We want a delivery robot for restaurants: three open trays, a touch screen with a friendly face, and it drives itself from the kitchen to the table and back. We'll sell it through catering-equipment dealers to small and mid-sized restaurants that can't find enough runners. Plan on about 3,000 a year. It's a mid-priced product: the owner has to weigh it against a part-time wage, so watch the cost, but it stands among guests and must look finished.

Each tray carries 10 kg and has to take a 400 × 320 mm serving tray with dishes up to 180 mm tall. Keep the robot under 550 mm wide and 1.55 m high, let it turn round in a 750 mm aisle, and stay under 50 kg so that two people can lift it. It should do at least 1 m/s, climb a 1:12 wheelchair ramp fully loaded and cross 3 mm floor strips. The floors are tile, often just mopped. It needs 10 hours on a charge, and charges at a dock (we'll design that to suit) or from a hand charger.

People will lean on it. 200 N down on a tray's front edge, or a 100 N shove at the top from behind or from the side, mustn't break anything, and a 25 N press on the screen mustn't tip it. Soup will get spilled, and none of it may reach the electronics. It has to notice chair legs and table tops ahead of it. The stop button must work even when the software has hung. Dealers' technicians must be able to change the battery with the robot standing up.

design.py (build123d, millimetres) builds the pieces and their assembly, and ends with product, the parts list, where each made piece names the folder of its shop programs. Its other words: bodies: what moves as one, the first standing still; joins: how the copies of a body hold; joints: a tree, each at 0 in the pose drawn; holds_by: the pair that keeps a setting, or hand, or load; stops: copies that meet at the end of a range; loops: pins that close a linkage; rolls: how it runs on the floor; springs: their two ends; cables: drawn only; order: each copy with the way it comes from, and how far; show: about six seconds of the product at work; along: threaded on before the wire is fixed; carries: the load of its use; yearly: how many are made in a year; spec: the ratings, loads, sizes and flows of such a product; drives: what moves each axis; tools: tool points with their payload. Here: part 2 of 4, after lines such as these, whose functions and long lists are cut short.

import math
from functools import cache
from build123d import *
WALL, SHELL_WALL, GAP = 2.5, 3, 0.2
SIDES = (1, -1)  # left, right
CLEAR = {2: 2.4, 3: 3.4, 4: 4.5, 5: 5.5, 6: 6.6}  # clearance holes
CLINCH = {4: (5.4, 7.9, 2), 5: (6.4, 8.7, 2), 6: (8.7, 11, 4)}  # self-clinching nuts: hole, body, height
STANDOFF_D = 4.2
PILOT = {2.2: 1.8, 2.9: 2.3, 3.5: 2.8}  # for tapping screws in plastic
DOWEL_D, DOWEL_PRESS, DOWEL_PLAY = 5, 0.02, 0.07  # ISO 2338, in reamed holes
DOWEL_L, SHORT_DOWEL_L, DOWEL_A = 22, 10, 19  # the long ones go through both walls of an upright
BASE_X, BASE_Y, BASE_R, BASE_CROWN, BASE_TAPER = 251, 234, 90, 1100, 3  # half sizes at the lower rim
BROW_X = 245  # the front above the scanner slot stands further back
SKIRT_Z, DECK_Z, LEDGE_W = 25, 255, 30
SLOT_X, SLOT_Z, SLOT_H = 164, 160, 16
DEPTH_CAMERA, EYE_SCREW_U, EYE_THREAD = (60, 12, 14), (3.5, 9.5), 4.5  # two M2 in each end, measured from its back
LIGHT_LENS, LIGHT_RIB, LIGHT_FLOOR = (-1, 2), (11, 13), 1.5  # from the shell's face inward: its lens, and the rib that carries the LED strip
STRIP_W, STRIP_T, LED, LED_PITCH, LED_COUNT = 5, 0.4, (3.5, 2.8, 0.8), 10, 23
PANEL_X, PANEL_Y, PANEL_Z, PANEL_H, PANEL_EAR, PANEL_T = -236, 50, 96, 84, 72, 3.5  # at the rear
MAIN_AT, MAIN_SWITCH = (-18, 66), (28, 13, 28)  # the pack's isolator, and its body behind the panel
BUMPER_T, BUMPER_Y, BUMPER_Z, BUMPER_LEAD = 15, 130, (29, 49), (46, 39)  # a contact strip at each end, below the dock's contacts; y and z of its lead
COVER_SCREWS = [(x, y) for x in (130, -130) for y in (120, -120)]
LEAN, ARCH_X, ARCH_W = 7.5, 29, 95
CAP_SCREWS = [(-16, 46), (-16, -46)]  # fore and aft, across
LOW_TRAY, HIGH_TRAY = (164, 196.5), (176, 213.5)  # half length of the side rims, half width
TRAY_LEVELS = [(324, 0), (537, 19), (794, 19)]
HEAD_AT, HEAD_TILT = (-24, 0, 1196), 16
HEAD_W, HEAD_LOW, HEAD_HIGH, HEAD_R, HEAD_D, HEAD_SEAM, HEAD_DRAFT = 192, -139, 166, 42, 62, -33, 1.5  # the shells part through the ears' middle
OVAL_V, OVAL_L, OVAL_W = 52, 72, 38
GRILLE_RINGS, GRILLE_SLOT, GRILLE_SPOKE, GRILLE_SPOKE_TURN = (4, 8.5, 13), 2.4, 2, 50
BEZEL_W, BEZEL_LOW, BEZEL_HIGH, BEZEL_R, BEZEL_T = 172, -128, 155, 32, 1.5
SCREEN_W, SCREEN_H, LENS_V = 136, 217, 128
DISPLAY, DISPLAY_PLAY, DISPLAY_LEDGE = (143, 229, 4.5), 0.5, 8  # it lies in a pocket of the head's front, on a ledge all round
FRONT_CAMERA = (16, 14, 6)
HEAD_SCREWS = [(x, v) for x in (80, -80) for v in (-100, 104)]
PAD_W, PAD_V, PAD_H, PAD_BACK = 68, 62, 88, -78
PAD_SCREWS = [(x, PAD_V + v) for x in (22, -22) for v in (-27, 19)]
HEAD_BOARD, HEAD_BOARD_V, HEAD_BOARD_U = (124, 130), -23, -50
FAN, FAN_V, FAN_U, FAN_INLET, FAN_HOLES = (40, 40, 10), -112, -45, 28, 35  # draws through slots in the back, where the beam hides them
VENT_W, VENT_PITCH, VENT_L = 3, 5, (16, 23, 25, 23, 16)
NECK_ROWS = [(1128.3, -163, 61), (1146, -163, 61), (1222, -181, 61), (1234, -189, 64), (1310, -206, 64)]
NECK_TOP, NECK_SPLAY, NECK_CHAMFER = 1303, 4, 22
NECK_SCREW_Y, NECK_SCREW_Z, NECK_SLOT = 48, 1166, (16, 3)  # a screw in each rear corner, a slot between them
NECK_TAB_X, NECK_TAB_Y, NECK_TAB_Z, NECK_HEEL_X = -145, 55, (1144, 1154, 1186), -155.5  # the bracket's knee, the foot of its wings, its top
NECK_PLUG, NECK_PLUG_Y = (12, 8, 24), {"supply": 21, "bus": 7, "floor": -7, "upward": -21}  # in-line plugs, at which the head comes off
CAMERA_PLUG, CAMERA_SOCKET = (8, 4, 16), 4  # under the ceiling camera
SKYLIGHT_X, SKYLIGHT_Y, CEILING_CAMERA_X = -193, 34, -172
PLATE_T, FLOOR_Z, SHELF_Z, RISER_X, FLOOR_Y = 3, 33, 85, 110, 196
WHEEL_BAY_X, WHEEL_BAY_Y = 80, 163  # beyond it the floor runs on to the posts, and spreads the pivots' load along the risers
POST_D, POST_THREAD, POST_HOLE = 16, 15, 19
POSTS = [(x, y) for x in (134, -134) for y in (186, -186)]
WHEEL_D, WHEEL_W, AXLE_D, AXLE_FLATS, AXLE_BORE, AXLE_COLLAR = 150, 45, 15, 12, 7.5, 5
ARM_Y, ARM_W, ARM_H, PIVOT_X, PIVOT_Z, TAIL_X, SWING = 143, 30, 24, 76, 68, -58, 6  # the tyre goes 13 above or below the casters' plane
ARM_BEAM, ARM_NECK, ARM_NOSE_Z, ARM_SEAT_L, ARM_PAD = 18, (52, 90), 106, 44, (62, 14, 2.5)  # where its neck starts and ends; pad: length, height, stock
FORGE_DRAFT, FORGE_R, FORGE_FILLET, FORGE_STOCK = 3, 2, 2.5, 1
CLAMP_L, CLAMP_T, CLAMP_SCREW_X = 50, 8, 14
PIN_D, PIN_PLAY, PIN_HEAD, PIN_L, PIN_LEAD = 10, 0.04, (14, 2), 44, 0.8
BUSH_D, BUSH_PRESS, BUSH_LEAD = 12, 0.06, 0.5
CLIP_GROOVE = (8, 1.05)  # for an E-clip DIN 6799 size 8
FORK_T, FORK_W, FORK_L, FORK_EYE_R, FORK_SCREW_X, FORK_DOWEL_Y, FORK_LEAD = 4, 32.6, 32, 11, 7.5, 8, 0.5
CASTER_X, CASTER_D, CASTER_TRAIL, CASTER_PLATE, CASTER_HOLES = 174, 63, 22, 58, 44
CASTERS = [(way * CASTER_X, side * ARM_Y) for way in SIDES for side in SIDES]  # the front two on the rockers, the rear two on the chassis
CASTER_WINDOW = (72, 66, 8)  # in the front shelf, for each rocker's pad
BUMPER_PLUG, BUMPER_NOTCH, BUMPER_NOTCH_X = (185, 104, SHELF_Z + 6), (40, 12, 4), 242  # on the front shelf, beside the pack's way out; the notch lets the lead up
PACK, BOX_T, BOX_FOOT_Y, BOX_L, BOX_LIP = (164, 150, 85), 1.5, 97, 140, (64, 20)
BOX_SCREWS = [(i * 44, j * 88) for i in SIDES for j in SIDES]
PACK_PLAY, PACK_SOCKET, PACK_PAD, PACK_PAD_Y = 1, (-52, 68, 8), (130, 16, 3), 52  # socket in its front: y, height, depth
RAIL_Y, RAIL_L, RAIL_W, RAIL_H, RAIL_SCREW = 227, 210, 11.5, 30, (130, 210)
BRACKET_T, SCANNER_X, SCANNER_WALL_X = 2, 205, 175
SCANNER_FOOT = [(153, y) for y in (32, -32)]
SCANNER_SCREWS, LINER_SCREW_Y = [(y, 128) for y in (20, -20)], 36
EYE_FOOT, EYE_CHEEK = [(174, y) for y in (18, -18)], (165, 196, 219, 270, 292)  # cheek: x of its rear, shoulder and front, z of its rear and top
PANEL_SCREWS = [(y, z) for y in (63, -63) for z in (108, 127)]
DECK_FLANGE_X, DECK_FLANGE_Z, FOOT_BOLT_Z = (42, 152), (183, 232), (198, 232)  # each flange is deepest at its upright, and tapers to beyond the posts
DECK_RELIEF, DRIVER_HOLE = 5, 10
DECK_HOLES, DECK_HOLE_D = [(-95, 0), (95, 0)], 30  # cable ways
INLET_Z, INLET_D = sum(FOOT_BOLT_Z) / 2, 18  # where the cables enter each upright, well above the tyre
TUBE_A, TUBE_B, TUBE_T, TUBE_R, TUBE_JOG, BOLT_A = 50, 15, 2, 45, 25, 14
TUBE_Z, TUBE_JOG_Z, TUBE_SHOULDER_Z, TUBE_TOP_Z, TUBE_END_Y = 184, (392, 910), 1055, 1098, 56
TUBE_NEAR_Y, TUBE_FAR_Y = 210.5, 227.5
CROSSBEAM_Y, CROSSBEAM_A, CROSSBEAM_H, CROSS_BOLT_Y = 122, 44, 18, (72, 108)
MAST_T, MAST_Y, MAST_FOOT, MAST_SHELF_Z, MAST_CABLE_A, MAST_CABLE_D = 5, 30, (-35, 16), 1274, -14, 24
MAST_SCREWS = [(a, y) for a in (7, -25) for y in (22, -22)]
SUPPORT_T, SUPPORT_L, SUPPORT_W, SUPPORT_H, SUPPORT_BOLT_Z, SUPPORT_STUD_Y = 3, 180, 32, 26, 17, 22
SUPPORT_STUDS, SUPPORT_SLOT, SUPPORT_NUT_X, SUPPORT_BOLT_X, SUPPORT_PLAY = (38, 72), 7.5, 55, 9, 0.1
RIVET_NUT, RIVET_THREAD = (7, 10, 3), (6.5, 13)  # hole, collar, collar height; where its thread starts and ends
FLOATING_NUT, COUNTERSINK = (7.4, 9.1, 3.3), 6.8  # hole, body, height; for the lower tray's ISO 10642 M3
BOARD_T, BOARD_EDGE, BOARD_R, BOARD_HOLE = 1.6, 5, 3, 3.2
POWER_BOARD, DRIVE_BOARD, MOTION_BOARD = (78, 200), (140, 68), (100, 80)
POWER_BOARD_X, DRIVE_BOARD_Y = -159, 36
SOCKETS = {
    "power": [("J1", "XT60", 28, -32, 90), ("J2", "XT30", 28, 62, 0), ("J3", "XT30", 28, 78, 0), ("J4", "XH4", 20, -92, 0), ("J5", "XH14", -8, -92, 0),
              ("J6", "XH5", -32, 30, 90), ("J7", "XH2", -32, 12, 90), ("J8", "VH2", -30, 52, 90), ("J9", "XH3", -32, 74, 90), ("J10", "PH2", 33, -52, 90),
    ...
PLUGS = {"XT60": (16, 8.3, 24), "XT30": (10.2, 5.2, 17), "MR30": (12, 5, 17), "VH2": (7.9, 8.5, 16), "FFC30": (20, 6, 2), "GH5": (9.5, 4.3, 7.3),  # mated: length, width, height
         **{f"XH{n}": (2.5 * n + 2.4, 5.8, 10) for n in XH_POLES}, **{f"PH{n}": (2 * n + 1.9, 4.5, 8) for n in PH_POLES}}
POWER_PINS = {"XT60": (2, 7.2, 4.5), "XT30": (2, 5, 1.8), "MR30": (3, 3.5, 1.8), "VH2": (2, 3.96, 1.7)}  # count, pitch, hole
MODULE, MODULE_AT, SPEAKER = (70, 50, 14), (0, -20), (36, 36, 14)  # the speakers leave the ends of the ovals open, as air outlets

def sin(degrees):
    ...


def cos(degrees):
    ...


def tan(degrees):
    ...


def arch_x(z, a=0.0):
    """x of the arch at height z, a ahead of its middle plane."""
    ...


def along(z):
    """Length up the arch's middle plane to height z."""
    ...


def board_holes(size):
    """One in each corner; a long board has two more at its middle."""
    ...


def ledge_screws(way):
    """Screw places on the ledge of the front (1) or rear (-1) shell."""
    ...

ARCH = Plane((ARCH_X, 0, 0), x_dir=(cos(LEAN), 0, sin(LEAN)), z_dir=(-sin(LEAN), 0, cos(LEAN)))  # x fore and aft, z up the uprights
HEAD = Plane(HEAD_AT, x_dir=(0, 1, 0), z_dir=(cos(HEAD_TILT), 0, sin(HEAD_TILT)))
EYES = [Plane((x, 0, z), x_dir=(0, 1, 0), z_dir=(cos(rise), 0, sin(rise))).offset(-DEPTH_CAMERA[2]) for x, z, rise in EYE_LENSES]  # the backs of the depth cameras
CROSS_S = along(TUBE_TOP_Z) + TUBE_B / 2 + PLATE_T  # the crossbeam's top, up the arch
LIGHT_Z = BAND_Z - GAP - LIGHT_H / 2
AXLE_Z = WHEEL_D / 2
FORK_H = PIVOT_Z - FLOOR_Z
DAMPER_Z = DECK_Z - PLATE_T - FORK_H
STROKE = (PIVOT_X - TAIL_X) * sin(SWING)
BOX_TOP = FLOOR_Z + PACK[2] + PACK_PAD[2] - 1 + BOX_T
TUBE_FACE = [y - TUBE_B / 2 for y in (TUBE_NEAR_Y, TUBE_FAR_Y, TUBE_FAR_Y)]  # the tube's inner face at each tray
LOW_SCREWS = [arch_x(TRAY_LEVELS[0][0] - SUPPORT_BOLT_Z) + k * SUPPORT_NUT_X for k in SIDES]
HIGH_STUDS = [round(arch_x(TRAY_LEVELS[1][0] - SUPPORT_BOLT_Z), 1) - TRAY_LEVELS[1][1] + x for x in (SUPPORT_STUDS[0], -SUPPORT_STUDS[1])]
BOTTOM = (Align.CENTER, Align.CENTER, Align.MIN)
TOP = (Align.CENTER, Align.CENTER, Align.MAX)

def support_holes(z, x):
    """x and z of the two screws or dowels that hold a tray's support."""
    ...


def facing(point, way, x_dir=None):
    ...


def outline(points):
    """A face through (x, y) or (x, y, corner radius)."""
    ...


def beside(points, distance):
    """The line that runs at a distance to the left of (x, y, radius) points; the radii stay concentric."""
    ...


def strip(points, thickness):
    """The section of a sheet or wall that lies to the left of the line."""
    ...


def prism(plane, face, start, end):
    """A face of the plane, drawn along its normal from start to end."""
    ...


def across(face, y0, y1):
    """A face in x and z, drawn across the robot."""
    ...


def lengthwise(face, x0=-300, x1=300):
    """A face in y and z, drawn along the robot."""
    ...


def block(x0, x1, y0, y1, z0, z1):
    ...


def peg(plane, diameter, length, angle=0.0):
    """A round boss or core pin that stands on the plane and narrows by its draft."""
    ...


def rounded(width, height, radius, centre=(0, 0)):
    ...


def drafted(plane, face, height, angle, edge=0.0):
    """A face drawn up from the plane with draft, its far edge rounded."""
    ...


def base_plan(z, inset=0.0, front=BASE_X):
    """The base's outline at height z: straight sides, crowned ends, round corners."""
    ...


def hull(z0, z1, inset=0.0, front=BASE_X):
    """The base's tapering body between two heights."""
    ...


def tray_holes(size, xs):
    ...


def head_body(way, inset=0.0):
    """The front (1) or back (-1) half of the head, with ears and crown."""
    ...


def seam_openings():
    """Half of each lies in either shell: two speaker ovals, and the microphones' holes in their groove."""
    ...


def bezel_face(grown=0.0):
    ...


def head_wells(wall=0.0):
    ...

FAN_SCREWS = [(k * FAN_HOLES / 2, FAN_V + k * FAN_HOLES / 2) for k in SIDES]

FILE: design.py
def make_head_back():
    with BuildPart() as shell:
        add(head_body(-1))
        add(head_body(-1, WALL), mode=Mode.SUBTRACT)
        add(seam_openings(), mode=Mode.SUBTRACT)
        add(head_wells(2))
        add(head_wells(), mode=Mode.SUBTRACT)
        with Locations(*[(x, v, -18) for x, v in HEAD_SCREWS]):
            Hole(1.6, 2)
        for x, v in PAD_SCREWS:  # bosses for the bracket's screws
            add(peg(facing((x, v, PAD_BACK + 1), (0, 0, 1)), 7.6, 11, 1))
            add(peg(facing((x, v, PAD_BACK), (0, 0, 1)), PILOT[3.5] + 0.1, 12, 0.5), mode=Mode.SUBTRACT)
        for x, v in board_holes(HEAD_BOARD):  # bosses for the board
            add(peg(facing((x, v + HEAD_BOARD_V, 1 - HEAD_D), (0, 0, 1)), 6.2, HEAD_D + HEAD_BOARD_U - 1, 1))
            add(peg(facing((x, v + HEAD_BOARD_V, HEAD_BOARD_U), (0, 0, -1)), PILOT[2.9], HEAD_D + HEAD_BOARD_U - WALL, 0.5), mode=Mode.SUBTRACT)
        for side in SIDES:  # ribs behind the speakers
            add(drafted(facing((side * (GRILLE_X - 1.5 - SPEAKER[2] - 1.1), OVAL_V, 1 - HEAD_D), (0, 0, 1), (1, 0, 0)), rounded(2, 24, 0.5), 22, 0.6))
        add(peg(facing((0, PAD_V, PAD_BACK), (0, 0, 1)), MAST_CABLE_D + 1, WALL), mode=Mode.SUBTRACT)
        floor = WALL - HEAD_D
        add(peg(facing((0, FAN_V, floor - 0.5), (0, 0, 1)), FAN_INLET + 4, FAN_U - floor + 0.5, 1))  # the fan's duct, inlet slots and bosses
        add(peg(facing((0, FAN_V, floor), (0, 0, 1)), FAN_INLET, FAN_U - floor, -1), mode=Mode.SUBTRACT)
        for k, length in enumerate(VENT_L):
            add(prism(Plane.XY, rounded(VENT_W, length, 99, ((k - (len(VENT_L) - 1) / 2) * VENT_PITCH, FAN_V)), -HEAD_D, floor), mode=Mode.SUBTRACT)
        for x, v in FAN_SCREWS:
            add(peg(facing((x, v, floor - 0.5), (0, 0, 1)), 5.2, FAN_U - floor + 0.5, 1))
            add(peg(facing((x, v, FAN_U), (0, 0, -1)), PILOT[2.2], 9, 0.5), mode=Mode.SUBTRACT)
    return shell.part


GRILLE_X = HEAD_W / 2 - WALL - 0.8  # where its flange meets the shell


def make_grille():
    """An oval with three rings of slots for sound and air, tied by two spokes at each end; z points out of the head."""
    with BuildSketch() as slots:
        for ring in GRILLE_RINGS:
            add(rounded(OVAL_L - 2 * ring, OVAL_W - 2 * ring, 99))
            add(rounded(OVAL_L - 2 * (ring + GRILLE_SLOT), OVAL_W - 2 * (ring + GRILLE_SLOT), 99), mode=Mode.SUBTRACT)
        for end in SIDES:
            with Locations(*[Pos(end * (OVAL_L - OVAL_W) / 2) * Rot(0, 0, 90 - 90 * end + k * GRILLE_SPOKE_TURN) for k in SIDES]):
                Rectangle(OVAL_W / 2, GRILLE_SPOKE, align=(Align.MIN, Align.CENTER), mode=Mode.SUBTRACT)
    with BuildPart() as grille:
        extrude(rounded(OVAL_L + 6, OVAL_W - 2 * GAP, 99), -1.5)
        extrude(rounded(OVAL_L - 2 * GAP, OVAL_W - 2 * GAP, 99), 2.9)
        extrude(Plane.XY.offset(-1.5) * rounded(OVAL_L - 5, OVAL_W - 5, 99), 2.3, mode=Mode.SUBTRACT)
        extrude(slots.sketch, 3, mode=Mode.SUBTRACT)
    return grille.part


def make_bezel():
    with BuildPart() as bezel:
        with BuildSketch():
            add(bezel_face())
            RectangleRounded(SCREEN_W + 2 * GAP, SCREEN_H + 2 * GAP, 1, mode=Mode.SUBTRACT)
            with Locations((0, LENS_V)):
                Circle(3.2, mode=Mode.SUBTRACT)
        extrude(amount=BEZEL_T)
    return bezel.part


NECK_ROOF = facing((-120, 0, NECK_TOP), (-sin(1.5), 0, cos(1.5)), (cos(1.5), 0, sin(1.5)))


@cache
def neck_body(inset=0.0, past=0.0, front=-40):
    """A wedge with bevelled rear corners that steps out under the camera."""
    with BuildPart() as body:
        sections = []
        for k, (z, x, w) in enumerate(NECK_ROWS):
            left = [(front, w + (front - x) * tan(NECK_SPLAY), 0), (x + NECK_CHAMFER, w + NECK_CHAMFER * tan(NECK_SPLAY), 16), (x, w - NECK_CHAMFER + 2, 16)]
            line = beside(left + [(a, -b, r) for a, b, r in left[::-1]], inset * 1.05)
            sections.append(Plane.XY.offset(z - past * (k == 0)) * outline([(front, *line[0][1:]), *line[1:-1], (front, *line[-1][1:])]))
        loft(sections, ruled=True)
        roof = [(95, -45, 0), (54, 0, 14), (-54, 0, 14), (-95, -45, 0)]
        section = outline([*beside(roof, inset), (-95, -260), (95, -260)])
        add(prism(facing(NECK_ROOF.origin, NECK_ROOF.x_dir, (0, 1, 0)), section, -120, 120), mode=Mode.INTERSECT)
    return body.part.solid()


def neck_wells(wall=0.0):
    return [peg(facing((NECK_TAB_X - (0 if wall else WALL), side * NECK_SCREW_Y, NECK_SCREW_Z), (-1, 0, 0)), 8.2 + 2 * wall, 24, -1) for side in SIDES]


def skylight_face(grown=0.0, front=-100):
    return outline([(SKYLIGHT_X + 120 - grown, -SKYLIGHT_Y + 2 - grown, 10), (front + 120, -SKYLIGHT_Y - grown - (front + 124) / 35), (front + 120, SKYLIGHT_Y + grown + (front + 124) / 35), (SKYLIGHT_X + 120 - grown, SKYLIGHT_Y - 2 + grown, 10)])


def make_neck():
    with BuildPart() as neck:
        add(neck_body())
        add(neck_body(WALL, 1, -39), mode=Mode.SUBTRACT)
        split(bisect_by=HEAD.offset(-HEAD_D - 0.3), keep=Keep.BOTTOM)
        for well in neck_wells(2):
            add(well.intersect(neck_body(1)))
        add(neck_wells(), mode=Mode.SUBTRACT)
        for side in SIDES:
            add(peg(facing((NECK_TAB_X, side * NECK_SCREW_Y, NECK_SCREW_Z), (-1, 0, 0)), CLEAR[4], WALL), mode=Mode.SUBTRACT)
        add(lengthwise(rounded(*NECK_SLOT, 99, (0, NECK_SCREW_Z)), -200, NECK_HEEL_X), mode=Mode.SUBTRACT)
        add(prism(NECK_ROOF, skylight_face(GAP), -1, 1), mode=Mode.SUBTRACT)
        x = CEILING_CAMERA_X + 120 - 12
        add(prism(NECK_ROOF, outline([(x, -11, 10), (20, -14), (20, 14), (x, 11, 10)]), -4, 1), mode=Mode.SUBTRACT)
    return neck.part


def make_skylight():
    with BuildPart() as pane:
        extrude(skylight_face(0, -124), 1)
    return pane.part


# ---------------------------------------------------------------- frame
def pierce(holes, depth):
    """Holes (place, way into the sheet, diameter), inside the piece that is being built."""
    add([peg(facing(place, way), diameter, depth) for place, way, diameter in holes], mode=Mode.SUBTRACT)


UP, DOWN, AHEAD, BACK = Vector(0, 0, 1), Vector(0, 0, -1), Vector(1, 0, 0), Vector(-1, 0, 0)
CASTER_SCREWS = [(x + i * CASTER_HOLES / 2, y + j * CASTER_HOLES / 2) for x, y in CASTERS for i in SIDES for j in SIDES]
CASTER_NUTS = [(x, y) for x, y in CASTER_SCREWS if x < 0]
LOW_FORK_SCREWS = [(PIVOT_X + k * FORK_SCREW_X, side * ARM_Y) for side in SIDES for k in SIDES]
FORK_DOWELS = [(PIVOT_X, side * ARM_Y + k * FORK_DOWEL_Y) for side in SIDES for k in SIDES]  # they set the wheels' toe; the dampers' brackets find their own place
HIGH_FORK_SCREWS = [(TAIL_X + k * FORK_SCREW_X, side * ARM_Y) for side in SIDES for k in SIDES]
RAIL_SCREWS = [(k * RAIL_SCREW[0], side * RAIL_SCREW[1]) for side in SIDES for k in SIDES]
POWER_SCREWS = [(POWER_BOARD_X + x, y) for x, y in board_holes(POWER_BOARD)]
DRIVE_SCREWS = [(x, side * DRIVE_BOARD_Y + y) for side in SIDES for x, y in board_holes(DRIVE_BOARD)]
TAB_X = PANEL_X + PANEL_T  # the rear face of the chassis' tabs
FLANGE_Y = TUBE_NEAR_Y - TUBE_B / 2  # the outer face of the deck's flanges


def foot_bolts(side, y):
    return [ARCH.from_local_coords((k * BOLT_A, side * y, along(z))) for z in FOOT_BOLT_Z for k in SIDES]


def foot_dowels(side, y):
    return [ARCH.from_local_coords((k * DOWEL_A, side * y, along(INLET_Z))) for k in SIDES]


def inlet(side, y):
    return ARCH.from_local_coords((0, side * y, along(INLET_Z)))


def make_chassis():
    """A low floor for the battery and the swing arms' pivots, and a raised shelf over the casters at each end."""
    t, x, low, high = PLATE_T, RISER_X + PLATE_T, FLOOR_Z - PLATE_T, SHELF_Z - PLATE_T
    with BuildPart() as chassis:
        add(across(strip([(-260, high), (-x, high, t), (-x, low, 2 * t), (x, low, 2 * t), (x, high, t), (260, high)], t), -240, 240))
        add(prism(Plane.XY, base_plan(SHELF_Z, SHELL_WALL + 1), 0, 100), mode=Mode.INTERSECT)
        for side in SIDES:  # room for the wheels
            add(lengthwise(outline([(side * y, z) for y, z in ((FLOOR_Y, 20), (FLOOR_Y, 46), (250, 72), (250, 20))])), mode=Mode.SUBTRACT)
            add(prism(Plane.XY, rounded(2 * WHEEL_BAY_X, 100, 12, (0, side * (WHEEL_BAY_Y + 50))), low, FLOOR_Z), mode=Mode.SUBTRACT)
        add(prism(Plane.XY, rounded(120, 108, 6, (-263, 0)), 0, 100), mode=Mode.SUBTRACT)
        add(block(-300, TAB_X + 2 * t + 2, -PANEL_EAR - 4, PANEL_EAR + 4, 0, 100), mode=Mode.SUBTRACT)
        add(prism(Plane.XY, rounded(*BUMPER_NOTCH, (BUMPER_NOTCH_X, BUMPER_PLUG[1])), 0, 100), mode=Mode.SUBTRACT)
        for side in SIDES:
            add(prism(Plane.XY, rounded(*CASTER_WINDOW, (CASTER_X, side * ARM_Y)), high, SHELF_Z), mode=Mode.SUBTRACT)
        for side in SIDES:  # tabs for the rear panel
            add(across(strip([(TAB_X, 136), (TAB_X, high, 2 * t), (TAB_X + 2 * t + 3, high)], t), *sorted((side * 54, side * PANEL_EAR))))
        pierce([((*p, SHELF_Z), DOWN, d) for places, d in ((CASTER_NUTS, CLINCH[5][0]), (POSTS, CLEAR[6]), (SCANNER_FOOT + RAIL_SCREWS, CLINCH[4][0]), (POWER_SCREWS, STANDOFF_D)) for p in places], t)
        pierce([((*p, FLOOR_Z), DOWN, d) for places, d in ((LOW_FORK_SCREWS, CLEAR[5]), (BOX_SCREWS, CLINCH[5][0])) for p in places], t)
        pierce([((*p, FLOOR_Z), DOWN, DOWEL_D + DOWEL_PLAY) for p in FORK_DOWELS], t)
        pierce([((TAB_X, y, z), AHEAD, CLINCH[4][0]) for y, z in PANEL_SCREWS], t)
    return chassis.part


def make_deck():
    """A roof over the boards. It carries the covers and the dampers; its two flanges are beams from post to post, which carry the uprights."""
    t, (middle, end), (deep, shallow) = PLATE_T, DECK_FLANGE_X, DECK_FLANGE_Z
    root = FLANGE_Y - 2 * t
    with BuildPart() as deck:
        add(lengthwise(strip([(FLANGE_Y, deep), (FLANGE_Y, DECK_Z, 2 * t), (-FLANGE_Y, DECK_Z, 2 * t), (-FLANGE_Y, deep)], t), -end, end))
        add(across(outline([(-end, DECK_Z), (-end, shallow, 6), (-middle, deep, 20), (middle, deep, 20), (end, shallow, 6), (end, DECK_Z)]), -240, 240), mode=Mode.INTERSECT)
        with BuildSketch(Plane.XY.offset(DECK_Z - t)):
            add(base_plan(DECK_Z, 10, BROW_X))
            with GridLocations(0, 2 * (root + 20), 1, 2):
                Rectangle(2 * end, 40, mode=Mode.SUBTRACT)
            with GridLocations(2 * end + DECK_RELIEF, 2 * (root + 19), 2, 2):  # round-ended reliefs, where the flanges carry nothing any more
                SlotCenterToCenter(40, DECK_RELIEF, rotation=90, mode=Mode.SUBTRACT)
        extrude(amount=t)
        groups = ((POSTS, CLEAR[6]), (HIGH_FORK_SCREWS, CLEAR[5]), (DECK_NUTS, CLINCH[4][0]), (board_holes(MOTION_BOARD) + DRIVE_SCREWS, STANDOFF_D), (DECK_HOLES, DECK_HOLE_D),
                  (BOX_SCREWS + SCANNER_FOOT, DRIVER_HOLE))
        pierce([((*p, DECK_Z), DOWN, d) for places, d in groups for p in places], t)
        pierce([(p, (0, -side, 0), CLINCH[6][0]) for side in SIDES for p in foot_bolts(side, FLANGE_Y)], t)
        pierce([(p, (0, -side, 0), DOWEL_D + DOWEL_PLAY) for side in SIDES for p in foot_dowels(side, FLANGE_Y)], t)
        pierce([(inlet(side, FLANGE_Y), (0, -side, 0), INLET_D) for side in SIDES], t)
    return deck.part


DECK_NUTS = [*ledge_screws(1), *ledge_screws(-1), *COVER_SCREWS, *EYE_FOOT]
POST_L = DECK_Z - PLATE_T - SHELF_Z


def make_post():
    with BuildPart() as post:
        Cylinder(POST_D / 2, POST_L, align=BOTTOM)
        chamfer(post.edges().filter_by(GeomType.CIRCLE), 0.5)
        for z, way in ((0, UP), (POST_L, DOWN)):
            with Locations(facing((0, 0, z), -way)):
                CounterSinkHole(3, 3.2, POST_THREAD, 90)
                Hole(2.5, POST_HOLE)
    return post.part


def make_pin_bracket():
    """A fork for the arm's pivot and for the damper's top eye."""
    t, half, r = FORK_T, FORK_W / 2 + FORK_T, FORK_EYE_R
    with BuildSketch() as cheek:
        Rectangle(FORK_L, FORK_H + r, align=(Align.CENTER, Align.MIN))
        fillet(cheek.vertices().group_by(Axis.Y)[-1], r)
    with BuildPart() as bracket:
        add(lengthwise(strip([(-half, 60), (-half, 0, 2 * t), (half, 0, 2 * t), (half, 60)], t), -FORK_L, FORK_L))
        add(across(cheek.face(), -30, 30), mode=Mode.INTERSECT)
        pierce([((0, -half, FORK_H), (0, 1, 0), PIN_D)], 2 * half)
        chamfer(bracket.edges().filter_by(lambda e: e.is_closed and abs(e.center().Y) > half - 0.1), FORK_LEAD)
        pierce([((k * FORK_SCREW_X, 0, 0), UP, CLINCH[5][0]) for k in SIDES] + [((0, k * FORK_DOWEL_Y, 0), UP, DOWEL_D - DOWEL_PRESS) for k in SIDES], t)
    return bracket.part


GROOVE_Z = FORK_W + 2 * FORK_T + 0.5


def make_pin():
    """The head's face lies at z = 0."""
    r, head, groove = (PIN_D - PIN_PLAY) / 2, PIN_HEAD[0] / 2, CLIP_GROOVE[0] / 2
    with BuildPart() as pin:
        with BuildSketch(Plane.XZ):
            Polygon((0, -PIN_HEAD[1]), (head, -PIN_HEAD[1]), (head, 0), (r, 0), (r, GROOVE_Z), (groove, GROOVE_Z), (groove, GROOVE_Z + CLIP_GROOVE[1]),
                    (r, GROOVE_Z + CLIP_GROOVE[1]), (r, PIN_L - PIN_LEAD), (r - PIN_LEAD, PIN_L), (0, PIN_L), align=None)
        revolve(axis=Axis.Z)
    return pin.part


SEAT_W, SEAT_Z, ARM_THREAD, ARM_HOLE = AXLE_D + 0.2, AXLE_Z - AXLE_FLATS / 2 - PIVOT_Z, 13, 17
ARM_EYES = (0, TAIL_X - PIVOT_X)
NOSE = Vector(CASTER_X - PIVOT_X, 0, SHELF_Z - PLATE_T - PIVOT_Z)  # the middle of the caster's seat, from the pivot
NOSE_HOLES = [NOSE + Vector(i, j) * (CASTER_HOLES / 2) for i in SIDES for j in SIDES]


def arm_forging():
    """The swing arm as forged, about its pivot and parted at y = 0: a beam that arches over the chassis' riser, three bosses and the caster's pad."""
    (start, end), half, top = (x - PIVOT_X for x in ARM_NECK), ARM_BEAM / 2, ARM_NOSE_Z - PIVOT_Z
    length, height, stock = ARM_PAD
    pad, heel, toe = NOSE.Z - stock + height / 2, NOSE.X - CASTER_HOLES / 2, NOSE.X + CASTER_HOLES / 2
    beam = outline([(ARM_EYES[1], half), (ARM_EYES[1], -half), (start - 26, -half, 60), (start, -ARM_BEAM, 40), (ARM_BEAM, -ARM_BEAM, ARM_BEAM), (ARM_BEAM, top - half, 12), (heel, top - half, 1), (heel, pad),
                    (toe, pad), (toe, top - 4, 6), (heel, top + half, 30), (end - half, top + half, 20), (start - half, half, 20)])
    bosses = [*[Pos(x, 0) * Face(Wire.make_circle(ARM_H / 2)) for x in ARM_EYES], rounded(ARM_SEAT_L, ARM_H, 4, (-PIVOT_X, 0))]
    with BuildPart() as forging:
        add(drafted(Plane.XZ, beam, half, FORGE_DRAFT, FORGE_R))
        for face, depth in [*[(boss, ARM_W / 2 + FORGE_STOCK) for boss in bosses], (rounded(length, height, 4, (NOSE.X, pad)), CASTER_PLATE / 2)]:
            add(drafted(Plane.XZ, face, depth, FORGE_DRAFT, FORGE_R))
            fillet(forging.edges(Select.NEW).filter_by(lambda edge: edge.center().Y < -1), FORGE_FILLET)
        mirror(about=Plane.XZ)
    return forging.part


def make_swing_arm():
    """The axle's flats lie in the seat, a little proud of the top."""
    with BuildPart() as arm:
        add(arm_forging())
        for side in SIDES:  # the bosses and the pad are faced
            add(block(-200, ARM_H, side * ARM_W / 2, side * ARM_W, -ARM_H, ARM_H), mode=Mode.SUBTRACT)
        with Locations(NOSE):
            Box(ARM_PAD[0], CASTER_PLATE, ARM_H, align=TOP, mode=Mode.SUBTRACT)
        pierce([((x, -ARM_W / 2, 0), (0, 1, 0), BUSH_D) for x in ARM_EYES], ARM_W)
        chamfer(arm.edges().filter_by(GeomType.CIRCLE).filter_by(lambda e: abs(e.radius - BUSH_D / 2) < 0.01 and abs(e.center().Y) > ARM_BEAM / 2), BUSH_LEAD)
        with Locations((-PIVOT_X, 0, SEAT_Z)):
            Box(SEAT_W, ARM_W, ARM_H, align=BOTTOM, mode=Mode.SUBTRACT)
        for diameter, depth in ((6, ARM_THREAD), (5, ARM_HOLE)):
            pierce([((k * CLAMP_SCREW_X - PIVOT_X, 0, ARM_H / 2), DOWN, diameter) for k in SIDES], depth)
        pierce([(p, UP, 5) for p in NOSE_HOLES], ARM_PAD[1])
    return arm.part


def make_axle_clamp():
    with BuildPart() as clamp:
        with BuildSketch():
            RectangleRounded(CLAMP_L, ARM_W - 2, 4)
            with GridLocations(2 * CLAMP_SCREW_X, 0, 2, 1):
                Circle(CLEAR[6] / 2, mode=Mode.SUBTRACT)
        extrude(amount=CLAMP_T)
    return clamp.part


def make_battery_cover():
    """A hat that holds the pack down on the floor, with a lip over each of its ends."""
    t, x, y, low, (width, drop) = BOX_T, PACK[0] / 2 + PACK_PLAY, PACK[1] / 2 + PACK_PLAY, FLOOR_Z, BOX_LIP
    with BuildPart() as cover:
        add(across(strip([(-x, BOX_TOP - drop), (-x, BOX_TOP - t, t), (x, BOX_TOP - t, t), (x, BOX_TOP - drop)], t), -width / 2, width / 2))
        fillet(cover.edges().filter_by(Axis.X).group_by(Axis.Z)[0], 5)
        add(lengthwise(strip([(-BOX_FOOT_Y, low), (-y, low, 2 * t), (-y, BOX_TOP - t, t), (y, BOX_TOP - t, t), (y, low, 2 * t), (BOX_FOOT_Y, low)], t), -BOX_L / 2, BOX_L / 2))
        pierce([((*p, low), UP, CLEAR[5]) for p in BOX_SCREWS], t)
    return cover.part


def make_battery_pad():
    """The cover squeezes it by a third."""
    with BuildPart() as pad:
        extrude(rounded(*PACK_PAD[:2], 3), PACK_PAD[2])
    return pad.part

def make_side_rail():
    """Bridges the wheel's bay, and keeps a kicked skirt off the tyre; its ears lie on z = 0."""
    t, (x, y) = BRACKET_T, RAIL_SCREW
    inner, end, root = RAIL_Y - RAIL_W, x + 10, RAIL_Y - 2 * t - 1
    half = [(end, root, 3), (end, y - 8, 3), (x - 12, y - 8, 3), (x - 26, inner, 6)]
    with BuildPart() as rail:
        extrude(outline([*half, *[(-a, b, r) for a, b, r in half[::-1]]][::-1]), t, dir=UP)
        add(lengthwise(strip([(RAIL_Y, t - RAIL_H), (RAIL_Y, t, 2 * t), (inner + 1, t)], t), -RAIL_L / 2, RAIL_L / 2))
        pierce([((k * x, y, 0), UP, CLEAR[4]) for k in SIDES], t)
    return rail.part


def make_scanner_bracket():
    t, x = BRACKET_T, SCANNER_WALL_X
    with BuildPart() as bracket:
        add(across(strip([(x - 32, SHELF_Z), (x, SHELF_Z, 2 * t), (x, SLOT_Z + 9)], t), -45, 45))
        fillet(bracket.edges().filter_by(Axis.X).group_by(Axis.Z)[-1] + bracket.edges().filter_by(Axis.Z).group_by(Axis.X)[0], 4)
        pierce([((*p, SHELF_Z), UP, CLEAR[4]) for p in SCANNER_FOOT] + [((x, *p), BACK, CLEAR[4]) for p in SCANNER_SCREWS] + [((x, side * LINER_SCREW_Y, SLOT_Z), BACK, 3.2) for side in SIDES], t)
    return bracket.part


def eye_screws(side):
    """Where the depth cameras' screws bear on a cheek of their bracket."""
    return [eye.from_local_coords((side * (DEPTH_CAMERA[0] / 2 + BRACKET_T), 0, u)) for eye in EYES for u in EYE_SCREW_U]


def make_camera_bracket():
    """A fork: the holes in its cheeks aim the two depth cameras, whose views cross in the hood's window."""
    t, y, (rear, shoulder, front, low, high) = BRACKET_T, DEPTH_CAMERA[0] / 2 + BRACKET_T, EYE_CHEEK
    with BuildPart() as bracket:
        add(lengthwise(strip([(-y, high), (-y, DECK_Z, 2 * t), (y, DECK_Z, 2 * t), (y, high)], t), rear, front))
        add(across(outline([(rear, DECK_Z), (front, DECK_Z), (front, high, 4), (shoulder, high, 6), (rear, low, 4)]), -y, y), mode=Mode.INTERSECT)
        pierce([((*p, DECK_Z), UP, CLEAR[4]) for p in EYE_FOOT] + [(p, (0, -side, 0), CLEAR[2]) for side in SIDES for p in eye_screws(side)], t)
    return bracket.part


def tube_line():
    """The left upright's centre line in the arch's plane: y, and length up the arch."""
    run, (low, high) = (TUBE_FAR_Y - TUBE_NEAR_Y) / tan(TUBE_JOG), map(along, TUBE_JOG_Z)
    shoulder, top = along(TUBE_SHOULDER_Z), along(TUBE_TOP_Z)
    return [(TUBE_NEAR_Y, along(TUBE_Z)), (TUBE_NEAR_Y, low), (TUBE_FAR_Y, low + run), (TUBE_FAR_Y, high), (TUBE_NEAR_Y, high + run),
            (TUBE_NEAR_Y, shoulder), (TUBE_NEAR_Y - (top - shoulder) / tan(32), top), (TUBE_END_Y, top)]


def tube_holes(side):
    """Place, way and diameter of each hole through one wall. A bolt's head goes in through the wide hole and bears on the far wall."""
    out, top = Vector(0, side, 0), along(TUBE_TOP_Z)
    holes = [(Vector(0, side * FLANGE_Y, along(INLET_Z)), out, INLET_D + 1)]
    for k in SIDES:
        for z in FOOT_BOLT_Z:
            holes += [(Vector(k * BOLT_A, side * FLANGE_Y, along(z)), out, CLEAR[6]), (Vector(k * BOLT_A, side * (FLANGE_Y + TUBE_B), along(z)), -out, 11)]
        for y in CROSS_BOLT_Y:
            holes += [(Vector(k * BOLT_A, side * y, top + TUBE_B / 2), DOWN, CLEAR[6]), (Vector(k * BOLT_A, side * y, top - TUBE_B / 2), UP, 11)]
    return holes + [(ARCH.to_local_coords(Vector(x, side * y, z)), out, RIVET_NUT[0]) for (level, _), y in zip(TRAY_LEVELS, TUBE_FACE) for x, z in support_holes(level, SUPPORT_BOLT_X)]


def tube_dowels(side):
    """Where each dowel leaves the tube's inner face: two at the foot, two at each tray."""
    return foot_dowels(side, FLANGE_Y) + [Vector(x, side * y, z) for (level, _), y in zip(TRAY_LEVELS, TUBE_FACE) for x, z in support_holes(level, DOWEL_A)]


def make_left_upright():
    line = tube_line()
    with BuildPart() as tube:
        with BuildLine(Plane.YZ):
            FilletPolyline(*line, radius=TUBE_R)
        with BuildSketch(Plane.XY.offset(line[0][1])):
            with Locations((0, line[0][0])):
                RectangleRounded(TUBE_A, TUBE_B, TUBE_T + 1)
                RectangleRounded(TUBE_A - 2 * TUBE_T, TUBE_B - 2 * TUBE_T, 1, mode=Mode.SUBTRACT)
        sweep()
        pierce(tube_holes(1), TUBE_T + 1)
        pierce([(ARCH.to_local_coords(p), (0, 1, 0), DOWEL_D - DOWEL_PRESS) for p in tube_dowels(1)], TUBE_B)
    return tube.part


def make_right_upright():
    with BuildPart() as tube:
        mirror(make_left_upright(), Plane.XZ)
    return tube.part


CROSS_BOLTS = [(k * BOLT_A, side * y) for side in SIDES for y in CROSS_BOLT_Y for k in SIDES]


def make_crossbeam():
    """A channel over the uprights' ends; its top lies at z = 0."""
    t, a = PLATE_T, CROSSBEAM_A
    with BuildPart() as beam:
        add(across(strip([(a, -CROSSBEAM_H), (a, 0, 2 * t), (-a, 0, 2 * t), (-a, -CROSSBEAM_H)], t), -CROSSBEAM_Y, CROSSBEAM_Y))
        pierce([((*p, 0), DOWN, d) for places, d in ((CROSS_BOLTS, CLINCH[6][0]), (MAST_SCREWS, CLEAR[5]), (CAP_SCREWS, CLINCH[4][0]), ([(MAST_CABLE_A, 0)], MAST_CABLE_D + 1)) for p in places], t)
    return beam.part


PAD = HEAD.offset(PAD_BACK)


def make_head_bracket():
    """Foot on the crossbeam, plate behind the head, shelf for the ceiling camera."""
    t, heel, pad = MAST_T, ARCH.from_local_coords((MAST_FOOT[0], 0, CROSS_S)), PAD.origin
    foot_z = lambda x: heel.Z + (x - heel.X) * tan(LEAN)
    pad_x = lambda z: pad.X - (z - pad.Z) * tan(HEAD_TILT)
    toe = pad_x(foot_z(0)) / (1 + tan(HEAD_TILT) * tan(LEAN))
    line = [(heel.X, heel.Z), (toe, foot_z(toe), 2 * t), (pad_x(MAST_SHELF_Z), MAST_SHELF_Z, 2 * t), (CEILING_CAMERA_X - 16, MAST_SHELF_Z)]
    with BuildPart() as bracket:
        add(across(strip(line, t), -MAST_Y, MAST_Y))
        pierce([(ARCH.from_local_coords((*p, CROSS_S)), ARCH.z_dir, d) for places, d in ((MAST_SCREWS, CLEAR[5]), ([(MAST_CABLE_A, 0)], MAST_CABLE_D + 1)) for p in places], t)
        pierce([(PAD.from_local_coords((*p, 0)), -PAD.z_dir, d) for places, d in ((PAD_SCREWS, 4), ([(0, PAD_V)], MAST_CABLE_D)) for p in places], t)
        pierce([((CEILING_CAMERA_X, y, MAST_SHELF_Z), DOWN, d) for y, d in ((12, 4), (0, 10), (-12, 4))], t)
    return bracket.part


def make_neck_bracket():
    """Its nuts draw the head bracket's foot down to the crossbeam; its upright leg holds the head's plugs, and the neck is screwed to its wings."""
    t, s, (knee, wing, top) = BRACKET_T, CROSS_S + MAST_T, NECK_TAB_Z
    toe = ARCH.from_local_coords((MAST_FOOT[1], 0, s))
    with BuildPart() as bracket:
        add(across(strip([(NECK_TAB_X, top), (NECK_TAB_X, knee, t), (NECK_HEEL_X, toe.Z + (NECK_HEEL_X - toe.X) * tan(LEAN), 2 * t), (toe.X, toe.Z)], t), -MAST_Y, MAST_Y))
        add(lengthwise(rounded(2 * NECK_TAB_Y, top - wing, 4, (0, (top + wing) / 2)), NECK_TAB_X, NECK_TAB_X + t))
        pierce([(ARCH.from_local_coords((*p, s)), ARCH.z_dir, d) for places, d in ((MAST_SCREWS, CLINCH[5][0]), ([(MAST_CABLE_A, 0)], MAST_CABLE_D)) for p in places], t)
        pierce([((NECK_TAB_X, side * NECK_SCREW_Y, NECK_SCREW_Z), AHEAD, CLINCH[4][0]) for side in SIDES], t)
    return bracket.part


def make_tray_support():
    """An angle with a tapering web; the web's outer face lies at y = 0, the tray on z = 0. Two dowels keep it level."""
    t, half = SUPPORT_T, SUPPORT_L / 2
    with BuildPart() as support:
        add(lengthwise(strip([(0, -SUPPORT_H), (0, 0, 2 * t), (-SUPPORT_W, 0)], t), -half, half))
        add(across(outline([(-half, 1), (-half, -12, 3), (-32, -SUPPORT_H, 10), (32, -SUPPORT_H, 10), (half, -12, 3), (half, 1)]), -40, 1), mode=Mode.INTERSECT)
        fillet(support.edges().filter_by(Axis.Z).group_by(Axis.Y)[0], 5)
        pierce([((k * x, 0, -SUPPORT_BOLT_Z), (0, -1, 0), d) for x, d in ((SUPPORT_BOLT_X, CLEAR[5]), (DOWEL_A, DOWEL_D + SUPPORT_PLAY)) for k in SIDES], t)
        pierce([((k * SUPPORT_NUT_X, -SUPPORT_STUD_Y, 0), DOWN, FLOATING_NUT[0]) for k in SIDES], t)
        with BuildSketch():  # slots for the upper trays' studs take up the width of the arch
            with Locations(*[(k * x, -SUPPORT_STUD_Y) for x in SUPPORT_STUDS for k in SIDES]):
                RectangleRounded(CLEAR[4], SUPPORT_SLOT, 2)
        extrude(amount=-t, mode=Mode.SUBTRACT)
    return support.part


# ---------------------------------------------------------------- circuit boards, bare
def circuit_board(name, size):
    """With its screw holes and those of the power connectors."""
    with BuildPart() as board:
        with BuildSketch():
            RectangleRounded(*size, BOARD_R)
            with Locations(*board_holes(size)):
                Circle(BOARD_HOLE / 2, mode=Mode.SUBTRACT)
            for _, kind, x, y, turn in SOCKETS[name]:
                if kind in POWER_PINS:
                    count, pitch, hole = POWER_PINS[kind]
                    with Locations(Pos(x, y) * Rot(0, 0, turn)):
                        with GridLocations(pitch, 0, count, 1):
                            Circle(hole / 2, mode=Mode.SUBTRACT)
        extrude(amount=BOARD_T)
    return board.part


def make_power_board():
    return circuit_board("power", POWER_BOARD)


def make_drive_board():
    return circuit_board("drive", DRIVE_BOARD)


def make_motion_board():
    return circuit_board("motion", MOTION_BOARD)


def make_head_board():
    return circuit_board("head", HEAD_BOARD)


# ---------------------------------------------------------------- bought parts
def turned(*steps):
    """A round part from steps (outside, bore, from z, to z)."""
    with BuildPart() as part:
        for outside, bore, z0, z1 in steps:
            with BuildSketch(Plane.XY.offset(z0)):
                Circle(outside / 2)
                if bore:
                    Circle(bore / 2, mode=Mode.SUBTRACT)
            extrude(amount=z1 - z0)
    return part.part


SCREW_HEADS = {"ISO4762": {6: (10, 6, 5)}, "ISO7380": {4: (7.6, 2.2, 2.5), 5: (9.5, 2.75, 3), 6: (10.5, 3.3, 4)},
               "ISO7045": {2: (4, 1.6, 0), 3: (5.6, 2.4, 0)}, "TAPPING": {2.2: (4.2, 1.8, 0), 2.9: (5.5, 2.4, 0), 3.5: (6.6, 2.9, 0)}}  # head's diameter and height, key


def make_screw(standard, d, length):
    head, height, key = SCREW_HEADS[standard][d]
    crown = 0.5 if standard == "ISO4762" else 0.55 * height
    point = 0.8 * d if standard == "TAPPING" else 0.12 * d
    with BuildPart() as screw:
        with BuildSketch(Plane.XZ):
            Polygon((0, -length), (max(d / 2 - point, 0.3), -length), (d / 2, point - length), (d / 2, 0), (head / 2, 0), (head / 2, height - crown), (head / 2 - crown * 1.1, height), (0, height), align=None)
        revolve(axis=Axis.Z)
        with BuildSketch(Plane.XY.offset(height)):
            if key:
                RegularPolygon(key / 2, 6, major_radius=False)
            else:
                Rectangle(0.9 * d, 0.6)
                Rectangle(0.6, 0.9 * d)
        extrude(amount=-0.55 * height, mode=Mode.SUBTRACT)
    return screw.part


def make_sunk_screw(d, length):
    """ISO 10642; the top of its head lies at z = 0."""
    r, head, point = d / 2, 1.12 * d, 0.1 * d
    with BuildPart() as screw:
        with BuildSketch(Plane.XZ):
            Polygon((0, -length), (r - point, -length), (r, point - length), (r, r - head), (head, 0), (0, 0), align=None)
        revolve(axis=Axis.Z)
        with BuildSketch():
            RegularPolygon(d / 3, 6, major_radius=False)
        extrude(amount=-0.44 * d, mode=Mode.SUBTRACT)
    return screw.part


def make_dowel(length):
    with BuildPart() as dowel:
        Cylinder(DOWEL_D / 2, length, align=BOTTOM)
        chamfer(dowel.edges().filter_by(GeomType.CIRCLE), 0.5)
    return dowel.part


def make_nut(d, flats, height):
    with BuildPart() as nut:
        with BuildSketch():
            RegularPolygon(flats / 2, 6, major_radius=False)
            Circle(d / 2, mode=Mode.SUBTRACT)
        extrude(amount=height)
    return nut.part


def make_clinch_nut(d):
    hole, body, height = CLINCH[d]
    return turned((hole, d, -0.9, 0), (body, d, 0, height))


def make_clip():
    with BuildPart() as clip:
        with BuildSketch():
            Circle(8)
            Circle(CLIP_GROOVE[0] / 2, mode=Mode.SUBTRACT)
            Rectangle(10, 6.9, align=(Align.MIN, Align.CENTER), mode=Mode.SUBTRACT)
        extrude(amount=1)
    return clip.part


# The hub motor: z runs outward from the swing arm's outer face
TYRE_Z, RIM_D, MOTOR_BEARINGS, MOTOR_IRON = 10, 124, (5, 41), (18, 38)


def make_motor_axle():
    """The flats end in a shoulder on each side of the arm."""
    with BuildPart() as axle:
        add(turned((AXLE_D, AXLE_BORE, -ARM_W - AXLE_COLLAR, 24), (AXLE_D, 0, 24, MOTOR_BEARINGS[1] + 9), (19, AXLE_D, MOTOR_BEARINGS[0] + 9, MOTOR_BEARINGS[1])))
        for side in SIDES:
            add(block(-10, 10, side * AXLE_FLATS / 2, side * 10, -ARM_W - GAP, 0), mode=Mode.SUBTRACT)
    return axle.part


def make_motor_stator():
    """24 wound teeth on a web."""
    z0, z1 = MOTOR_IRON
    with BuildPart() as stator:
        add(turned((28, 19, z0, z1), (66, 28, z0 + 8, z1 - 8), (74, 66, z0, z1)))
        with PolarLocations(44, 24):
            with Locations((0, 0, (z0 + z1) / 2)):
                Box(15.5, 4.5, z1 - z0)
                Box(11, 8.4, z1 - z0 + 5)
    return stator.part


def make_motor_rotor():
    z1 = TYRE_Z + WHEEL_W - 1
    return turned((RIM_D, 112, TYRE_Z + 4, z1 - 3), (RIM_D, 0, z1 - 3, z1), (40, 32, MOTOR_BEARINGS[1], z1 - 3))


def make_motor_magnets():
    """A ring of twenty poles."""
    with BuildPart() as ring:
        add(turned((112, 105, *MOTOR_IRON)))
        with PolarLocations(53, 20):
            Box(3, 1.5, 100, mode=Mode.SUBTRACT)
    return ring.part


def make_motor_cover():
    return turned((RIM_D, 40, TYRE_Z + 1, TYRE_Z + 4), (40, 32, MOTOR_BEARINGS[0], TYRE_Z + 4), (40, AXLE_D + 1, MOTOR_BEARINGS[0] - 2.5, MOTOR_BEARINGS[0] - 0.5), (40, 28, MOTOR_BEARINGS[0] - 0.5, MOTOR_BEARINGS[0]))


def make_tyre():
    with BuildPart() as tyre:
        add(turned((WHEEL_D, RIM_D, TYRE_Z, TYRE_Z + WHEEL_W)))
        fillet(tyre.edges().filter_by(GeomType.CIRCLE).group_by(SortBy.RADIUS)[-1], 7)
    return tyre.part


# The coil-over damper: z runs up from the arm's pin
DAMPER_L, SPRING_Z, PISTON_Z = DAMPER_Z - PIVOT_Z, (27, 118), (82, 88)


def make_damper_rod():
    half = FORK_W / 2 + FORK_T
    with BuildPart() as rod:
        add(across(outline([(-11, -11, 10.9), (11, -11, 10.9), (11, SPRING_Z[0] - 3), (-11, SPRING_Z[0] - 3)]), -half, half))
        add(block(-12, 12, -FORK_W / 2, FORK_W / 2, -12, 18), mode=Mode.SUBTRACT)
        pierce([((0, -half, 0), (0, 1, 0), PIN_D)], 2 * half)
        add(turned((36, 0, SPRING_Z[0] - 3, SPRING_Z[0]), (8, 0, SPRING_Z[0], PISTON_Z[0]), (15.9, 0, *PISTON_Z)))
    return rod.part


def make_damper_body():
    low, high = PISTON_Z[0] - STROKE, PISTON_Z[1] + STROKE
    with BuildPart() as body:
        add(turned((22, 8.1, low - 8, low), (22, 16, low, high), (22, 0, high, SPRING_Z[1]), (36, 0, SPRING_Z[1], SPRING_Z[1] + 4), (14, 0, SPRING_Z[1] + 4, DAMPER_L)))
        add(peg(facing((0, -16, DAMPER_L), (0, 1, 0)), 20, 32))
        pierce([((0, -16, DAMPER_L), (0, 1, 0), PIN_D)], 32)
    return body.part


# The caster, standing on the floor under its swivel
CASTER_Z = SHELF_Z - PLATE_T
ROLLER = Vector(-CASTER_TRAIL, 0, CASTER_D / 2)


def make_caster_plate():
    with BuildPart() as plate:
        extrude(Plane.XY.offset(CASTER_Z) * rounded(CASTER_PLATE, CASTER_PLATE, 6), -3)
        pierce([((i * CASTER_HOLES / 2, j * CASTER_HOLES / 2, CASTER_Z), DOWN, CLEAR[5]) for i in SIDES for j in SIDES], 3)
        add(turned((44, 0, 75, CASTER_Z - 3), (12, 0, 71, 75), (24, 0, 68, 71)))
    return plate.part


def make_caster_fork():
    with BuildPart() as fork:
        add(turned((46, 12.1, 71.05, 74.95)))
        for side in SIDES:
            add(across(outline([(16, 72), (-16, 72), (ROLLER.X - 11, ROLLER.Z - 9, 7), (ROLLER.X + 5, ROLLER.Z - 9, 7)]), *sorted((side * 13, side * 15.5))))
            add(peg(facing(ROLLER + (0, side * 15.5, 0), (0, side, 0)), 12, 1.4))
        add(peg(facing(ROLLER - (0, 15, 0), (0, 1, 0)), 8, 30))
    return fork.part


def make_caster_roller():
    with BuildPart() as roller:
        add(turned((CASTER_D, 8.1, -12, 12), (16, 8.1, -12.9, 12.9)))
        fillet(roller.edges().filter_by(GeomType.CIRCLE).group_by(SortBy.RADIUS)[-1], 5)
    return roller.part


def cased(size, radius, holes=(), d=3, depth=6):
    """A unit in a case that stands on z = 0, with tapped holes from below."""
    with BuildPart() as unit:
        extrude(rounded(size[0], size[1], radius), size[2])
        if holes:
            pierce([((*p, 0), UP, d) for p in holes], depth)
    return unit.part


PACK_PLUG = facing((PACK[0] / 2 - PACK_SOCKET[2], *PACK_SOCKET[:2]), AHEAD, (0, 1, 0)).location


def make_battery():
    with BuildPart() as pack:
        add(cased(PACK, 6))
        add(PACK_PLUG * make_plug("XT60", 0.06), mode=Mode.SUBTRACT)  # its XT60I socket: two poles and a data pin
    return pack.part


def make_tube_grommet():
    """Lines the upper end of an upright; its spigot points along z."""
    with BuildPart() as grommet:
        extrude(rounded(TUBE_A - 1, TUBE_B - 1, 2.5), -1.5)
        extrude(rounded(TUBE_A - 2 * TUBE_T, TUBE_B - 2 * TUBE_T, 1), 6)
        extrude(rounded(TUBE_A - 2 * TUBE_T - 2, TUBE_B - 2 * TUBE_T - 2, 2), 6, both=True, mode=Mode.SUBTRACT)
    return grommet.part


def make_scanner():
    with BuildPart() as scanner:
        extrude(Plane.XY.offset(108) * rounded(60, 60, 6, (SCANNER_X, 0)), 38)
        add(peg(facing((SCANNER_X, 0, 146), UP), 48, 22, 4))
        pierce([((SCANNER_WALL_X, *p), AHEAD, 4) for p in SCANNER_SCREWS], 8)
    return scanner.part


def make_depth_camera():
    with BuildPart() as camera:
        add(cased(DEPTH_CAMERA, 2))
        pierce([((k * DEPTH_CAMERA[0] / 2, 0, u), (-k, 0, 0), 2) for k in SIDES for u in EYE_SCREW_U], EYE_THREAD)
        pierce([((x, 0, DEPTH_CAMERA[2]), DOWN, d) for x, d in ((-15, 6), (0, 5), (15, 6))], 0.6)
    return camera.part


def make_ceiling_camera():
    with BuildPart() as camera:
        add(cased((28, 32, 9), 3, [(0, 12), (0, -12)], depth=7))
        add(turned((14, 0, 9, 22)))
        Box(CAMERA_PLUG[0] - 0.06, CAMERA_PLUG[1] - 0.06, CAMERA_SOCKET, align=BOTTOM, mode=Mode.SUBTRACT)
    return camera.part


def make_front_camera():
    with BuildPart() as camera:
        extrude(rounded(*FRONT_CAMERA[:2], 2), -FRONT_CAMERA[2])
        add(turned((6, 0, 0, BEZEL_T - 0.2)))
    return camera.part


def make_display():
    with BuildPart() as display:
        extrude(rounded(*DISPLAY[:2], 2), -DISPLAY[2])
        extrude(rounded(SCREEN_W, SCREEN_H, 1), BEZEL_T)
    return display.part


def make_led_strip():
    """As it lies on the light bar's rib, with the LEDs outward."""
    face, half = LIGHT_RIB[0] - STRIP_T, LED_COUNT * LED_PITCH / 2
    z = LIGHT_Z + LIGHT_FLOOR / 2
    with BuildPart() as led:
        add(hull(z - LED[1] / 2, z + LED[1] / 2, face - LED[2]))
        with Locations((-BASE_X, 0, z)):
            with GridLocations(0, LED_PITCH, 1, LED_COUNT + 1):
                Box(100, LED_PITCH - LED[0], STRIP_W, mode=Mode.SUBTRACT)
        add(hull(z - STRIP_W / 2, z + STRIP_W / 2, face))
        add(hull(z - STRIP_W, z + STRIP_W, LIGHT_RIB[0]), mode=Mode.SUBTRACT)
        add(block(-300, -200, -half, half, 0, 300), mode=Mode.INTERSECT)
    return led.part


def make_main_switch():
    """The panel's face lies at z = 0; a sprung barb at each end snaps behind the panel."""
    length, width, depth = MAIN_SWITCH
    half = length / 2
    with BuildPart() as switch:
        Box(length, width, depth, align=TOP)
        extrude(rounded(length + 3, width + 3, 1.5), 2)
        add(across(outline([(3 - half, 2), (half - 3, 2), (half - 3, 2.5), (0, 3), (4 - half, 6)]), 1.5 - width / 2, width / 2 - 1.5))
        for k in SIDES:
            add(block(k * (half - 2), k * (half - 0.8), -width, width, -14, 0), mode=Mode.SUBTRACT)
            add(block(k * (half - 2), k * half, -width, width, -1, 0), mode=Mode.SUBTRACT)
            add(across(outline([(k * half, -PANEL_T), (k * (half + 0.7), -PANEL_T), (k * half, -9)]), 2 - width / 2, width / 2 - 2))
    return switch.part


def make_bumper_strip():
    """The rear one, along the base's crowned end; the front one is the same, turned round."""
    low, high = BUMPER_Z
    with BuildPart() as bumper:
        add(hull(low, high, -BUMPER_T))
        add(hull(low - 1, high + 1), mode=Mode.SUBTRACT)
        add(block(-300, -200, -BUMPER_Y, BUMPER_Y, 0, 100), mode=Mode.INTERSECT)
    return bumper.part


def make_stop_button():
    with BuildPart() as button:
        add(turned((14, 0, -24, -10), (16, 0, -10, 0), (21, 0, 0, 4), (14, 0, 4, 7), (27, 0, 7, 14)))
        fillet(button.edges().sort_by(Axis.Z)[-1], 4)
    return button.part


def make_plug(kind, tight=0.0):
    """A keyed plug; on a board, together with its socket."""
    length, width, height = PLUGS[kind]
    with BuildPart() as plug:
        Box(length - tight, width - tight, height, align=BOTTOM)
        chamfer(plug.edges().filter_by(Axis.Z).group_by(Axis.X)[-1] if kind[1] != "H" else plug.edges().filter_by(Axis.Z).group_by(Axis.Y)[-1], width / 4)
    return plug.part


def make_fan():
    """A blower: it draws from below and blows along y, over the module's fins."""
    with BuildPart() as fan:
        add(cased(FAN, 3, [(x, v - FAN_V) for x, v in FAN_SCREWS], 2.4, FAN[2]))
        add(turned((FAN_INLET - 2, 14, 0, 1), (FAN[0] - 6, 14, 1, FAN[2] - 1)), mode=Mode.SUBTRACT)
        add(block(3 - FAN[0] / 2, FAN[0] / 4, FAN[1] / 4, FAN[1] / 2, 1, FAN[2] - 1), mode=Mode.SUBTRACT)
    return fan.part


def make_module():
    """The computer module under its finned heat sink."""
    with BuildPart() as module:
        Box(*MODULE, align=BOTTOM)
        with Locations((0, 0, MODULE[2])):
            with GridLocations(6, 0, 11, 1):
                Box(4, MODULE[1], 6, align=TOP, mode=Mode.SUBTRACT)
    return module.part


# ---------------------------------------------------------------- places
def on(point, way, x_dir=None):
    """A place whose z points that way."""
    return facing(point, way, x_dir).location


def level(points, z, way=UP):
    return [on((*p, z), way, AHEAD) for p in points]


def in_head(x, v, u):
    return HEAD.from_local_coords((x, v, u))


def in_arch(a, y, s):
    return ARCH.from_local_coords((a, y, s))


def out(side):
    return Vector(0, side, 0)


FORKS = [Pos(PIVOT_X, side * ARM_Y, FLOOR_Z) for side in SIDES] + [on((TAIL_X, side * ARM_Y, DECK_Z - PLATE_T), DOWN, AHEAD) for side in SIDES]
PIN_AXES = [(x, z) for x, z in ((PIVOT_X, PIVOT_Z), (TAIL_X, PIVOT_Z), (TAIL_X, DAMPER_Z))]
PINS = [on((x, side * (ARM_Y - FORK_W / 2 - FORK_T), z), out(side), AHEAD if x < 0 else UP) for x, z in PIN_AXES for side in SIDES]
MOTORS = [on((0, side * (ARM_Y + ARM_W / 2), AXLE_Z), out(side), AHEAD) for side in SIDES]
DAMPERS = [Pos(TAIL_X, side * ARM_Y, PIVOT_Z) for side in SIDES]
SUPPORTS = [Pos(arch_x(z - SUPPORT_BOLT_Z), side * (y - RIVET_NUT[2]), z) * Rot(0, 0, 90 - 90 * side) for side in SIDES for (z, _), y in zip(TRAY_LEVELS, TUBE_FACE)]
SUPPORT_BOLTS = [place * on((k * SUPPORT_BOLT_X, 0, -SUPPORT_BOLT_Z), (0, -1, 0)) for place in SUPPORTS for k in SIDES]
TRAY_SCREWS = [(x + dx, y, z) for z, x in TRAY_LEVELS[:1] for dx, y in tray_holes(LOW_TRAY, LOW_SCREWS)]
STUDS = [(x + dx, y, z) for z, x in TRAY_LEVELS[1:] for dx, y in tray_holes(HIGH_TRAY, HIGH_STUDS)]
TUBE_ENDS = [on(in_arch(0, side * TUBE_END_Y, along(TUBE_TOP_Z)), out(side), ARCH.x_dir) for side in SIDES]
NECK_PLUGS = {name: Vector(NECK_TAB_X + BRACKET_T + NECK_PLUG[1] / 2, y, NECK_TAB_Z[2] - NECK_PLUG[2]) for name, y in NECK_PLUG_Y.items()}  # their lower ends
GRILLES = [HEAD.location * on((side * GRILLE_X, OVAL_V, HEAD_SEAM), (side, 0, 0), (0, 1, 0)) for side in SIDES]
BOARDS = {"Power board-1": ("power", Pos(POWER_BOARD_X, 0, SHELF_Z - PLATE_T + 10)),
          **{f"Drive board-{k}": ("drive", on((0, side * DRIVE_BOARD_Y, DECK_Z - 8), DOWN, AHEAD)) for k, side in enumerate(SIDES, 1)},  # they hang under the deck, clear of the pack's way
          "Motion board-1": ("motion", Pos(0, 0, DECK_Z - PLATE_T + 10)),
          "Head board-1": ("head", HEAD.location * Pos(0, HEAD_BOARD_V, HEAD_BOARD_U))}
FITTED = [(board, ref, kind, place * Pos(x, y, BOARD_T) * Rot(0, 0, turn)) for board, (name, place) in BOARDS.items() for ref, kind, x, y, turn in SOCKETS[name]]


def sockets(kind):
    return [place for _, _, k, place in FITTED if k == kind]


def board_screws(board, size):
    return [BOARDS[board][1] * Pos(x, y, BOARD_T) for x, y in board_holes(size)]


def on_panel(y, z, inside=0):
    return on((PANEL_X + PANEL_T * inside, y, z), AHEAD if inside else BACK, out(1))


def in_neck(name):
    return on(NECK_PLUGS[name], UP, out(1))


if __name__ == "__main__":
    here = Location()
    clinch = {d: make_clinch_nut(d) for d in CLINCH}
    m3x6, m3x10, m4x8, m4x10, m4x12 = (*(make_screw("ISO7045", 3, n) for n in (6, 10)), *(make_screw("ISO7380", 4, n) for n in (8, 10, 12)))
    m5x10, m5x12, m5x16, m6x12, m6x20 = (*(make_screw("ISO7380", 5, n) for n in (10, 12, 16)), *(make_screw("ISO4762", 6, n) for n in (12, 20)))
    sunk_screw, fan_screw, dowel, short_dowel = make_sunk_screw(3, 10), make_screw("TAPPING", 2.2, 16), make_dowel(DOWEL_L), make_dowel(SHORT_DOWEL_L)
